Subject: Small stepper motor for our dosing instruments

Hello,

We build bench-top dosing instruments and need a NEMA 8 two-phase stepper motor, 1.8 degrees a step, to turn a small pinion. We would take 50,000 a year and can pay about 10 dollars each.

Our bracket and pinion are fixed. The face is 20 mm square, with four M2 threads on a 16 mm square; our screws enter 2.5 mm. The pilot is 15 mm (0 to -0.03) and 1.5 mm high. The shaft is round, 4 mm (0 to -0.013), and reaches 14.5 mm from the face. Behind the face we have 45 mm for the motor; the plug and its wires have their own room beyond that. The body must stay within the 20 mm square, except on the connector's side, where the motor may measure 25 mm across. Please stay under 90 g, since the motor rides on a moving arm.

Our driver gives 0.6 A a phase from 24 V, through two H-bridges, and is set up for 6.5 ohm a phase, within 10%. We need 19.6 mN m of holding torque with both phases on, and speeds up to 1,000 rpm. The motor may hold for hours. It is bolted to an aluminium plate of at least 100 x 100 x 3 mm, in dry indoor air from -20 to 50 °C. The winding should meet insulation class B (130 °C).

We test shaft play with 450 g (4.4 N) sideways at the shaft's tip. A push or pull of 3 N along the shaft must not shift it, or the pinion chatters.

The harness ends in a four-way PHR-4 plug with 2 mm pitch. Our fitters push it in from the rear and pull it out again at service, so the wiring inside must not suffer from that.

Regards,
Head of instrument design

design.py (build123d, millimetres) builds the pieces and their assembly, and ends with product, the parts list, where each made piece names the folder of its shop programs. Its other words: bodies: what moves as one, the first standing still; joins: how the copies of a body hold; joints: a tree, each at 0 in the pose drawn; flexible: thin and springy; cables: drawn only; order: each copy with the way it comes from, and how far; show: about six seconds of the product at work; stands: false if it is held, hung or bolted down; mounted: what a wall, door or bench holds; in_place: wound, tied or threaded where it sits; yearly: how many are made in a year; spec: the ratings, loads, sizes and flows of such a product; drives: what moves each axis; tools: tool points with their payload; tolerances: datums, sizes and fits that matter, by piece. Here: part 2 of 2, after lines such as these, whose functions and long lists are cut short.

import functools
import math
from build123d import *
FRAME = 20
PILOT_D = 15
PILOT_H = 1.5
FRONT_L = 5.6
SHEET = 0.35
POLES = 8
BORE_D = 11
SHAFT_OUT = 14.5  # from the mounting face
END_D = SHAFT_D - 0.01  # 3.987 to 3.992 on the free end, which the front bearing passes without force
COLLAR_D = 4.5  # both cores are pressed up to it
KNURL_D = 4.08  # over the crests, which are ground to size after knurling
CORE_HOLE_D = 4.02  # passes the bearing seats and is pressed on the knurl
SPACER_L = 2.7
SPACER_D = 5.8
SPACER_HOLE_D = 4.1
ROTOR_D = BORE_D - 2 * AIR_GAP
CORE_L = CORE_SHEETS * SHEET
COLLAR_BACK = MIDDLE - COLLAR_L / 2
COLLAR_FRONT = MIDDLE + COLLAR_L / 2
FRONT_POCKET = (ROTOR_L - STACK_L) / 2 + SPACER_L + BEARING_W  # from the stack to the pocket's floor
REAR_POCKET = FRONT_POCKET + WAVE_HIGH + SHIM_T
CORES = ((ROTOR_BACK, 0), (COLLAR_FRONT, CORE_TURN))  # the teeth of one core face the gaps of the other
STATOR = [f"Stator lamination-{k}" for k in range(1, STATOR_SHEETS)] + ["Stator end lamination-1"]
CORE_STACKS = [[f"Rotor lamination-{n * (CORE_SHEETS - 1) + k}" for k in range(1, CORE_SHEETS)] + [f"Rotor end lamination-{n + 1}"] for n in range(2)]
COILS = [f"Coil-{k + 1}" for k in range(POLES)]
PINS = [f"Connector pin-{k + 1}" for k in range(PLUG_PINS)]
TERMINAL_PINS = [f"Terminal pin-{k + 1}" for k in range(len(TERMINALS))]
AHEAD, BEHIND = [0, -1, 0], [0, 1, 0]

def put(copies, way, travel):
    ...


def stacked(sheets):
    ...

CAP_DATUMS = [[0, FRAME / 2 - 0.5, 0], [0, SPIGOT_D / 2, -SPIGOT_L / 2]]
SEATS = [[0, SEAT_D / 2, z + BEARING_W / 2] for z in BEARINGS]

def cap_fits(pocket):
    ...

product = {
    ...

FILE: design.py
    # The motor is built upward on its rear cap, which lies mouth up; a dab of grease keeps shim and washer on the pocket's floor.
    "order": [
        {"put": ["Rear cap-1"]},
        put("Shim-1", AHEAD, 8),
        put("Wave washer-1", AHEAD, 8),
        {"group": "wound stator", "steps": [
            *stacked(STATOR),  # in the die's choke; then faced, painted and honed
            put("Front insulator-1", AHEAD, 3),
            put([f"Slot liner-{k + 1}" for k in range(POLES)], BEHIND, 28),
            {"group": "pinned insulator", "steps": [{"put": ["Rear insulator-1"]}, put(TERMINAL_PINS, BEHIND, 3)]},
            put("@pinned insulator", BEHIND, 3),
            {"put": COILS, "in_place": "wound"},  # the winder wraps the four ends round the terminal pins, and the wraps are tinned
            {"group": "terminal", "steps": [{"put": ["Terminal board-1"]}, put(["Connector housing-1", *PINS], BEHIND, 3)]},
            put("@terminal", BEHIND, 4),
            put(["Connector adhesive-1", "Connector adhesive-2"], BEHIND, 7)]},  # still soft when the stator enters the rear cap; it sets once the screws are tight
        put("@wound stator", AHEAD, 11),
        {"group": "rotor", "steps": [
            {"put": ["Shaft-1"]},
            {"group": "rear core", "steps": stacked(CORE_STACKS[0])},
            put("@rear core", BEHIND, 20),  # on the pins of the press's nest, up to the collar
            put("Magnet-1", AHEAD, 36),
            {"group": "front core", "steps": stacked(CORE_STACKS[1])},
            put("@front core", AHEAD, 35),  # on the pins of its ram, down to the collar
            {"put": ["Rotor filling-1"], "in_place": "poured"},  # then outside and ends are ground, between the shaft's own centres
            put("Spacer-1", AHEAD, 23),
            put("Spacer-2", BEHIND, 9),
            put(["Bearing inner ring-1", "Bearing outer ring-1"], AHEAD, 21),
            put(["Bearing inner ring-2", "Bearing outer ring-2"], BEHIND, 6)]},
        put("@rotor", AHEAD, 38),
        put("Front cap-1", AHEAD, 23),
        put([f"Tie screw-{k}" for k in range(1, 5)], BEHIND, 40),
    ],
    "show": [{"move": {"shaft": 90}, "seconds": 1}, {"move": {"shaft": 0}, "seconds": 1}, {"move": {"shaft": 1440}, "seconds": 4, "steady": True}],
    "tools": [{"on": "Shaft-1", "at": [0, -SHAFT_OUT, FRAME / 2], "payload_kg": 0.45}],  # no payload is rated: this is the side load of the shaft play test
    # The air gap is 0.055 at least. All at their worst and to one side, the rotor stands 0.053 off centre (0.018 as a root of squares):
    # spigot in bore 0.008, pocket to spigot 0.005, ring in pocket 0.008, warm pocket 0.003, run-out of both rings 0.007, ring on seat 0.001,
    # bearing clearance 0.007, rotor to seats 0.003, straightness of the bore 0.003, bow of the shaft under 36 N of magnetic pull 0.008.
    # Spigot and pocket are turned in one holding, so that only the spindle's run-out lies between them.
    # The sheets' positions hold in the finished stack: the stator bore to its own two ends, the rotor's outside to the shaft's seats.
    "tolerances": {
        "Front cap": {"general": "ISO 2768-mK", "datums": CAP_DATUMS,
                      "features": [*cap_fits(FRONT_POCKET), {"at": [0, PILOT_D / 2, FRONT_L + PILOT_H / 2], "size": "h8", "position": 0.08}]},
        "Rear cap": {"general": "ISO 2768-mK", "datums": CAP_DATUMS, "features": cap_fits(REAR_POCKET)},
        **{name: {"features": [{"at": [BORE_D / 2, 0, SHEET / 2], "size": "JS6", "position": 0.006}]} for name in ("Stator lamination", "Stator end lamination")},
        **{name: {"features": [{"at": [ROTOR_D / 2, 0, SHEET / 2], "size": "js5", "position": 0.006}, {"at": [CORE_HOLE_D / 2, 0, SHEET / 2], "size": [0, 0.035]}]}
           for name in ("Rotor lamination", "Rotor end lamination")},
        "Shaft": {"general": "ISO 2768-mK", "datums": [[0, (COLLAR_D + KNURL_D) / 4, COLLAR_FRONT], *SEATS],
                  "features": [*({"at": at, "size": "js5", "position": 0.008, "ra": 0.4} for at in SEATS),
                               *({"at": [0, KNURL_D / 2, z + CORE_L / 2], "size": "js7"} for z, _ in CORES),
                               {"at": [0, (COLLAR_D + KNURL_D) / 4, COLLAR_BACK], "place": 0.02},
                               {"at": [0, END_D / 2, SHAFT_OUT / 2], "size": [-0.003, 0.002], "position": 0.01, "ra": 0.4}]},
        "Spacer": {"datums": [[0, (SPACER_D + SPACER_HOLE_D) / 4, 0]], "features": [{"at": [0, (SPACER_D + SPACER_HOLE_D) / 4, SPACER_L], "place": 0.05}]},
    },
    "stands": False, "mounted": ["Front cap-1"],  # in use it is bolted on by four M2 screws in its face
    # The rated current holds on a metal mount: on an aluminium plate 100 x 100 x 3 the winding rises about 77 K, to 127 C at 50 C ambient (class B: 130).
    # In free air it rises about 120 K, so there, or on plastic, the driver halves the current at rest.
    "spec": {"grams": 80, "volts": 3.9, "watts": 4.7, "rpm": 1000, "celsius": [-20, 50], "mates": [["Front cap-1", "NEMA 8"]],
             "loads": [{"joint": "shaft", "newton_metres": 0.0196}, {"on": "Shaft-1", "newtons": 4.4, "way": [0, 0, -1], "at": [0, -SHAFT_OUT, FRAME / 2]}]},
}
